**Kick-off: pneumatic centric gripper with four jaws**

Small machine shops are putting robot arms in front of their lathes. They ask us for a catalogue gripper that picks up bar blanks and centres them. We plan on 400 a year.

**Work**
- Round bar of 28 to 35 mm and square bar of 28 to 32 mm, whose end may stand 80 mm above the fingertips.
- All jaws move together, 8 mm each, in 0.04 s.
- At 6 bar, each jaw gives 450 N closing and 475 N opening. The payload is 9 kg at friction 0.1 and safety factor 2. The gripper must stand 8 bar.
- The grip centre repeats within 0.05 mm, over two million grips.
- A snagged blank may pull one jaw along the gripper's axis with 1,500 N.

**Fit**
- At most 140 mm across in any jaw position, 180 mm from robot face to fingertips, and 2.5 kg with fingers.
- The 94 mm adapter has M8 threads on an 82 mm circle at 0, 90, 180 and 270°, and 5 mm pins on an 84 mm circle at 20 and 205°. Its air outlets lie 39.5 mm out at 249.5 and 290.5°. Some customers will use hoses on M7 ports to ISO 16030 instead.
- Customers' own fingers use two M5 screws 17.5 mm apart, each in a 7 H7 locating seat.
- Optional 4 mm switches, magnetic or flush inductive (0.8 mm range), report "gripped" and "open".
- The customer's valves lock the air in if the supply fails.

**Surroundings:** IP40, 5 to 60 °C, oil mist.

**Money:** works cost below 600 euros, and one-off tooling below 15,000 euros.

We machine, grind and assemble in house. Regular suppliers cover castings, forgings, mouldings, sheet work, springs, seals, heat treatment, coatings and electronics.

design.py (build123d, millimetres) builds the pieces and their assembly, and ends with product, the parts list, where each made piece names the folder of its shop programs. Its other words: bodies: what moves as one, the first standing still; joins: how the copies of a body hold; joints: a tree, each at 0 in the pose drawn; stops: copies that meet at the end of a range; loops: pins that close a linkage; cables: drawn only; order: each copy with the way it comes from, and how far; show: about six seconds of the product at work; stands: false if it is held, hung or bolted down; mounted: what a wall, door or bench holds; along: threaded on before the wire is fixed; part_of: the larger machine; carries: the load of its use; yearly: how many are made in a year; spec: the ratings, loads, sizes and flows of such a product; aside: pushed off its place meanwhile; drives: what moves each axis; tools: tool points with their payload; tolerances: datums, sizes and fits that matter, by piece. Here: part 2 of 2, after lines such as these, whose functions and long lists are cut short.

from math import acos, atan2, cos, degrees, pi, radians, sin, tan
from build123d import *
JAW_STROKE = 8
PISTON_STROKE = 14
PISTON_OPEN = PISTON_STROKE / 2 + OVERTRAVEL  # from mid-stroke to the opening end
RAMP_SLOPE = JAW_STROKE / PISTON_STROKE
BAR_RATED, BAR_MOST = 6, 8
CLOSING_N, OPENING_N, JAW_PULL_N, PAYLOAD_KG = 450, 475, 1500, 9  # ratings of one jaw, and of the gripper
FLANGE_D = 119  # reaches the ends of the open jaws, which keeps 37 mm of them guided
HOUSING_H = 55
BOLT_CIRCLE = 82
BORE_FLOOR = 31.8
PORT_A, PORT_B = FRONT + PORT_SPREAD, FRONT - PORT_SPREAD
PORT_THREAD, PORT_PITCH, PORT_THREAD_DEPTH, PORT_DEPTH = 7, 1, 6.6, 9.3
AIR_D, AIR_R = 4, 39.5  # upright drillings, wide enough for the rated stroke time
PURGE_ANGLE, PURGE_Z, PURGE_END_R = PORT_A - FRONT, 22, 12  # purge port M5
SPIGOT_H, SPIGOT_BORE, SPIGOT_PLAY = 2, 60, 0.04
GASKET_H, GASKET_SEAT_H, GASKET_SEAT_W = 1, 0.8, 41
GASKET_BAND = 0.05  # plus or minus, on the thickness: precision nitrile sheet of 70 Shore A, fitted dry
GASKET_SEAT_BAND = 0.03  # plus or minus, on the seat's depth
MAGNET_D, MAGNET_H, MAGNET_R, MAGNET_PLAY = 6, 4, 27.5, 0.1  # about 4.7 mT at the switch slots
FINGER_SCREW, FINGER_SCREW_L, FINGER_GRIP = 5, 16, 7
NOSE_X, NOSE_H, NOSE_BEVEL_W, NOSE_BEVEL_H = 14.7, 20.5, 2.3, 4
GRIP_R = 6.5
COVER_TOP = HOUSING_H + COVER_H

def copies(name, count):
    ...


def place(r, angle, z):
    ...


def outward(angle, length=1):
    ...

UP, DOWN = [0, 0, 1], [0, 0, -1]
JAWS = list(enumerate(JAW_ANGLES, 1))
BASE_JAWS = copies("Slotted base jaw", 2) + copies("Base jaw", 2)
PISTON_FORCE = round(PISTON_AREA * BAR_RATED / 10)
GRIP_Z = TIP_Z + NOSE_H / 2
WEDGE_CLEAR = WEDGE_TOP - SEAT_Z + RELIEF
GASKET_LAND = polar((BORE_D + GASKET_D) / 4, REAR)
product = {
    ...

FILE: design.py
    "order": [
        {"put": ["Housing-1"]},
        {"put": ["Rod seal-1"], "from": UP, "travel": 35},
        {"put": ["Dowel-1"], "from": UP, "travel": 15},
        {"put": ["Set screw-1"], "from": outward(PORT_B), "travel": 15},
        {"put": ["Set screw-2"], "from": outward(PURGE_ANGLE), "travel": 15},
        # One arm holds the wedge, flat to the rear, a piston stroke short of its place: its rod is then already in its guide.
        # The other slides in one jaw after another; each gate passes its lug, and the jaw stops on the ramp, lined up with it.
        {"put": ["Wedge hook-1"], "from": DOWN, "travel": 50},
        *[{"put": [BASE_JAWS[k - 1]], "from": outward(a), "travel": 50,
           "aside": {"Wedge hook-1": [0, 0, -WEDGE_CLEAR], **{BASE_JAWS[n - 1]: outward(b, WEDGE_CLEAR * RAMP_SLOPE) for n, b in JAWS[:k - 1]}}}
          for k, a in JAWS],
        {"group": "piston with seals", "steps": [{"put": ["Piston-1"]}, {"put": copies("Magnet", 2), "from": UP, "travel": 10},
                                                 {"put": ["Piston seal-1"], "from": UP, "travel": 10},
                                                 {"put": ["Rod end seal-1"], "from": DOWN, "travel": 15}]},
        {"put": ["@piston with seals"], "from": UP, "travel": 30},
        {"put": ["Piston screw-1"], "from": UP, "travel": 35},
        {"group": "cover with gasket", "steps": [{"put": ["Cover-1"]}, {"put": ["Cover gasket-1"], "from": DOWN, "travel": 10}]},
        {"put": ["@cover with gasket"], "from": UP, "travel": 15},
        {"put": copies("Cover screw", 4), "from": UP, "travel": 25},
        {"put": ["Centre plate-1"], "from": DOWN, "travel": 10},
        {"put": copies("Plate screw", 2), "from": DOWN, "travel": 15},
        *[{"put": [f"{name}-{k}"], "from": outward(a), "travel": 15} for k, a in ((1, PORT_A), (2, PORT_B)) for name in ("Plug sealing ring", "Port plug")],
        *[{"group": f"cam {k}", "steps": [{"put": [f"Switch cam-{k}"]}, {"put": [f"Cam screw-{k}"], "from": UP, "travel": 10}]} for k in (1, 2)],
        *[{"put": [f"@cam {k}"], "from": outward(a), "travel": 20} for k, a in JAWS[:2]],
        {"put": copies("Sensor bracket", 2), "from": UP, "travel": 35},
        {"put": copies("Bracket screw", 4), "from": UP, "travel": 40},
        {"put": copies("Switch blank", 2), "from": UP, "travel": 35},
        *[{"put": [f"Clamp screw-{k}"], "from": outward(a), "travel": 15} for k, a in JAWS[:2]],
        {"put": copies("Centring sleeve", 8), "from": DOWN, "travel": 10},
        {"put": copies("Finger", 4), "from": DOWN, "travel": 15},
        {"put": copies("Finger screw", 8), "from": DOWN, "travel": 110},
        {"put": copies("Port O-ring", 2), "from": UP, "travel": 10},
    ],
    "show": [{"move": {"piston": PISTON_OPEN}, "seconds": 0.8}, {"move": {"piston": -PISTON_STROKE / 2}, "seconds": 1.5},
             {"move": {"piston": PISTON_OPEN}, "seconds": 1.5}, {"move": {"piston": -PISTON_STROKE / 2}, "seconds": 1.4},
             {"move": {"piston": 0}, "seconds": 0.8}],
    "carries": [{"on": copies("Finger", 4), "newtons": 10 * PAYLOAD_KG}],
    # The cover seats metal on metal, so the sheet's thickness and the seat's depth set the gasket's squeeze
    "tolerances": {"Cover": {"features": [{"at": [*GASKET_LAND, GASKET_SEAT_H], "place": GASKET_SEAT_BAND}]},
                   "Cover gasket": {"datums": [[*GASKET_LAND, 0]], "features": [{"at": [*GASKET_LAND, GASKET_H], "place": GASKET_BAND}]}},
    "stands": False,
    "mounted": ["Cover-1"],
    "part_of": "robot arm",
    "spec": {
        "size": [FLANGE_D, FLANGE_D, None],
        "grams": 2000,
        "ip": 40,
        "mates": [["Cover-1", f"PCD {BOLT_CIRCLE}"], ["Housing-1", f"M{PORT_THREAD}x{PORT_PITCH}"], ["Base jaw-1", f"M{FINGER_SCREW}"]],
        "work": [{"drive": "piston", "by": "fluid", "out": "jaw 1", "travel": JAW_STROKE, "newtons": OPENING_N, "rated": PISTON_FORCE}],
        "loads": [{"in": "Housing-1", "bar": BAR_MOST},
                  {"on": "Base jaw-1", "newtons": JAW_PULL_N, "way": DOWN},
                  *[{"on": f"Finger-{k}", "newtons": CLOSING_N, "way": outward(a), "at": place(NOSE_X + GRIP_R, a, GRIP_Z)} for k, a in JAWS]],
        # Each hose-free port leads to its own side of the piston
        "flows": [{"of": "air", "bar": BAR_MOST, "in": place(AIR_R, port, COVER_TOP - 2), "out": place(MAGNET_R, port, z), "bore": 2}
                  for port, z in ((PORT_A, HOUSING_H - 2 * SPIGOT_H), (PORT_B, BORE_FLOOR))],
    },
}
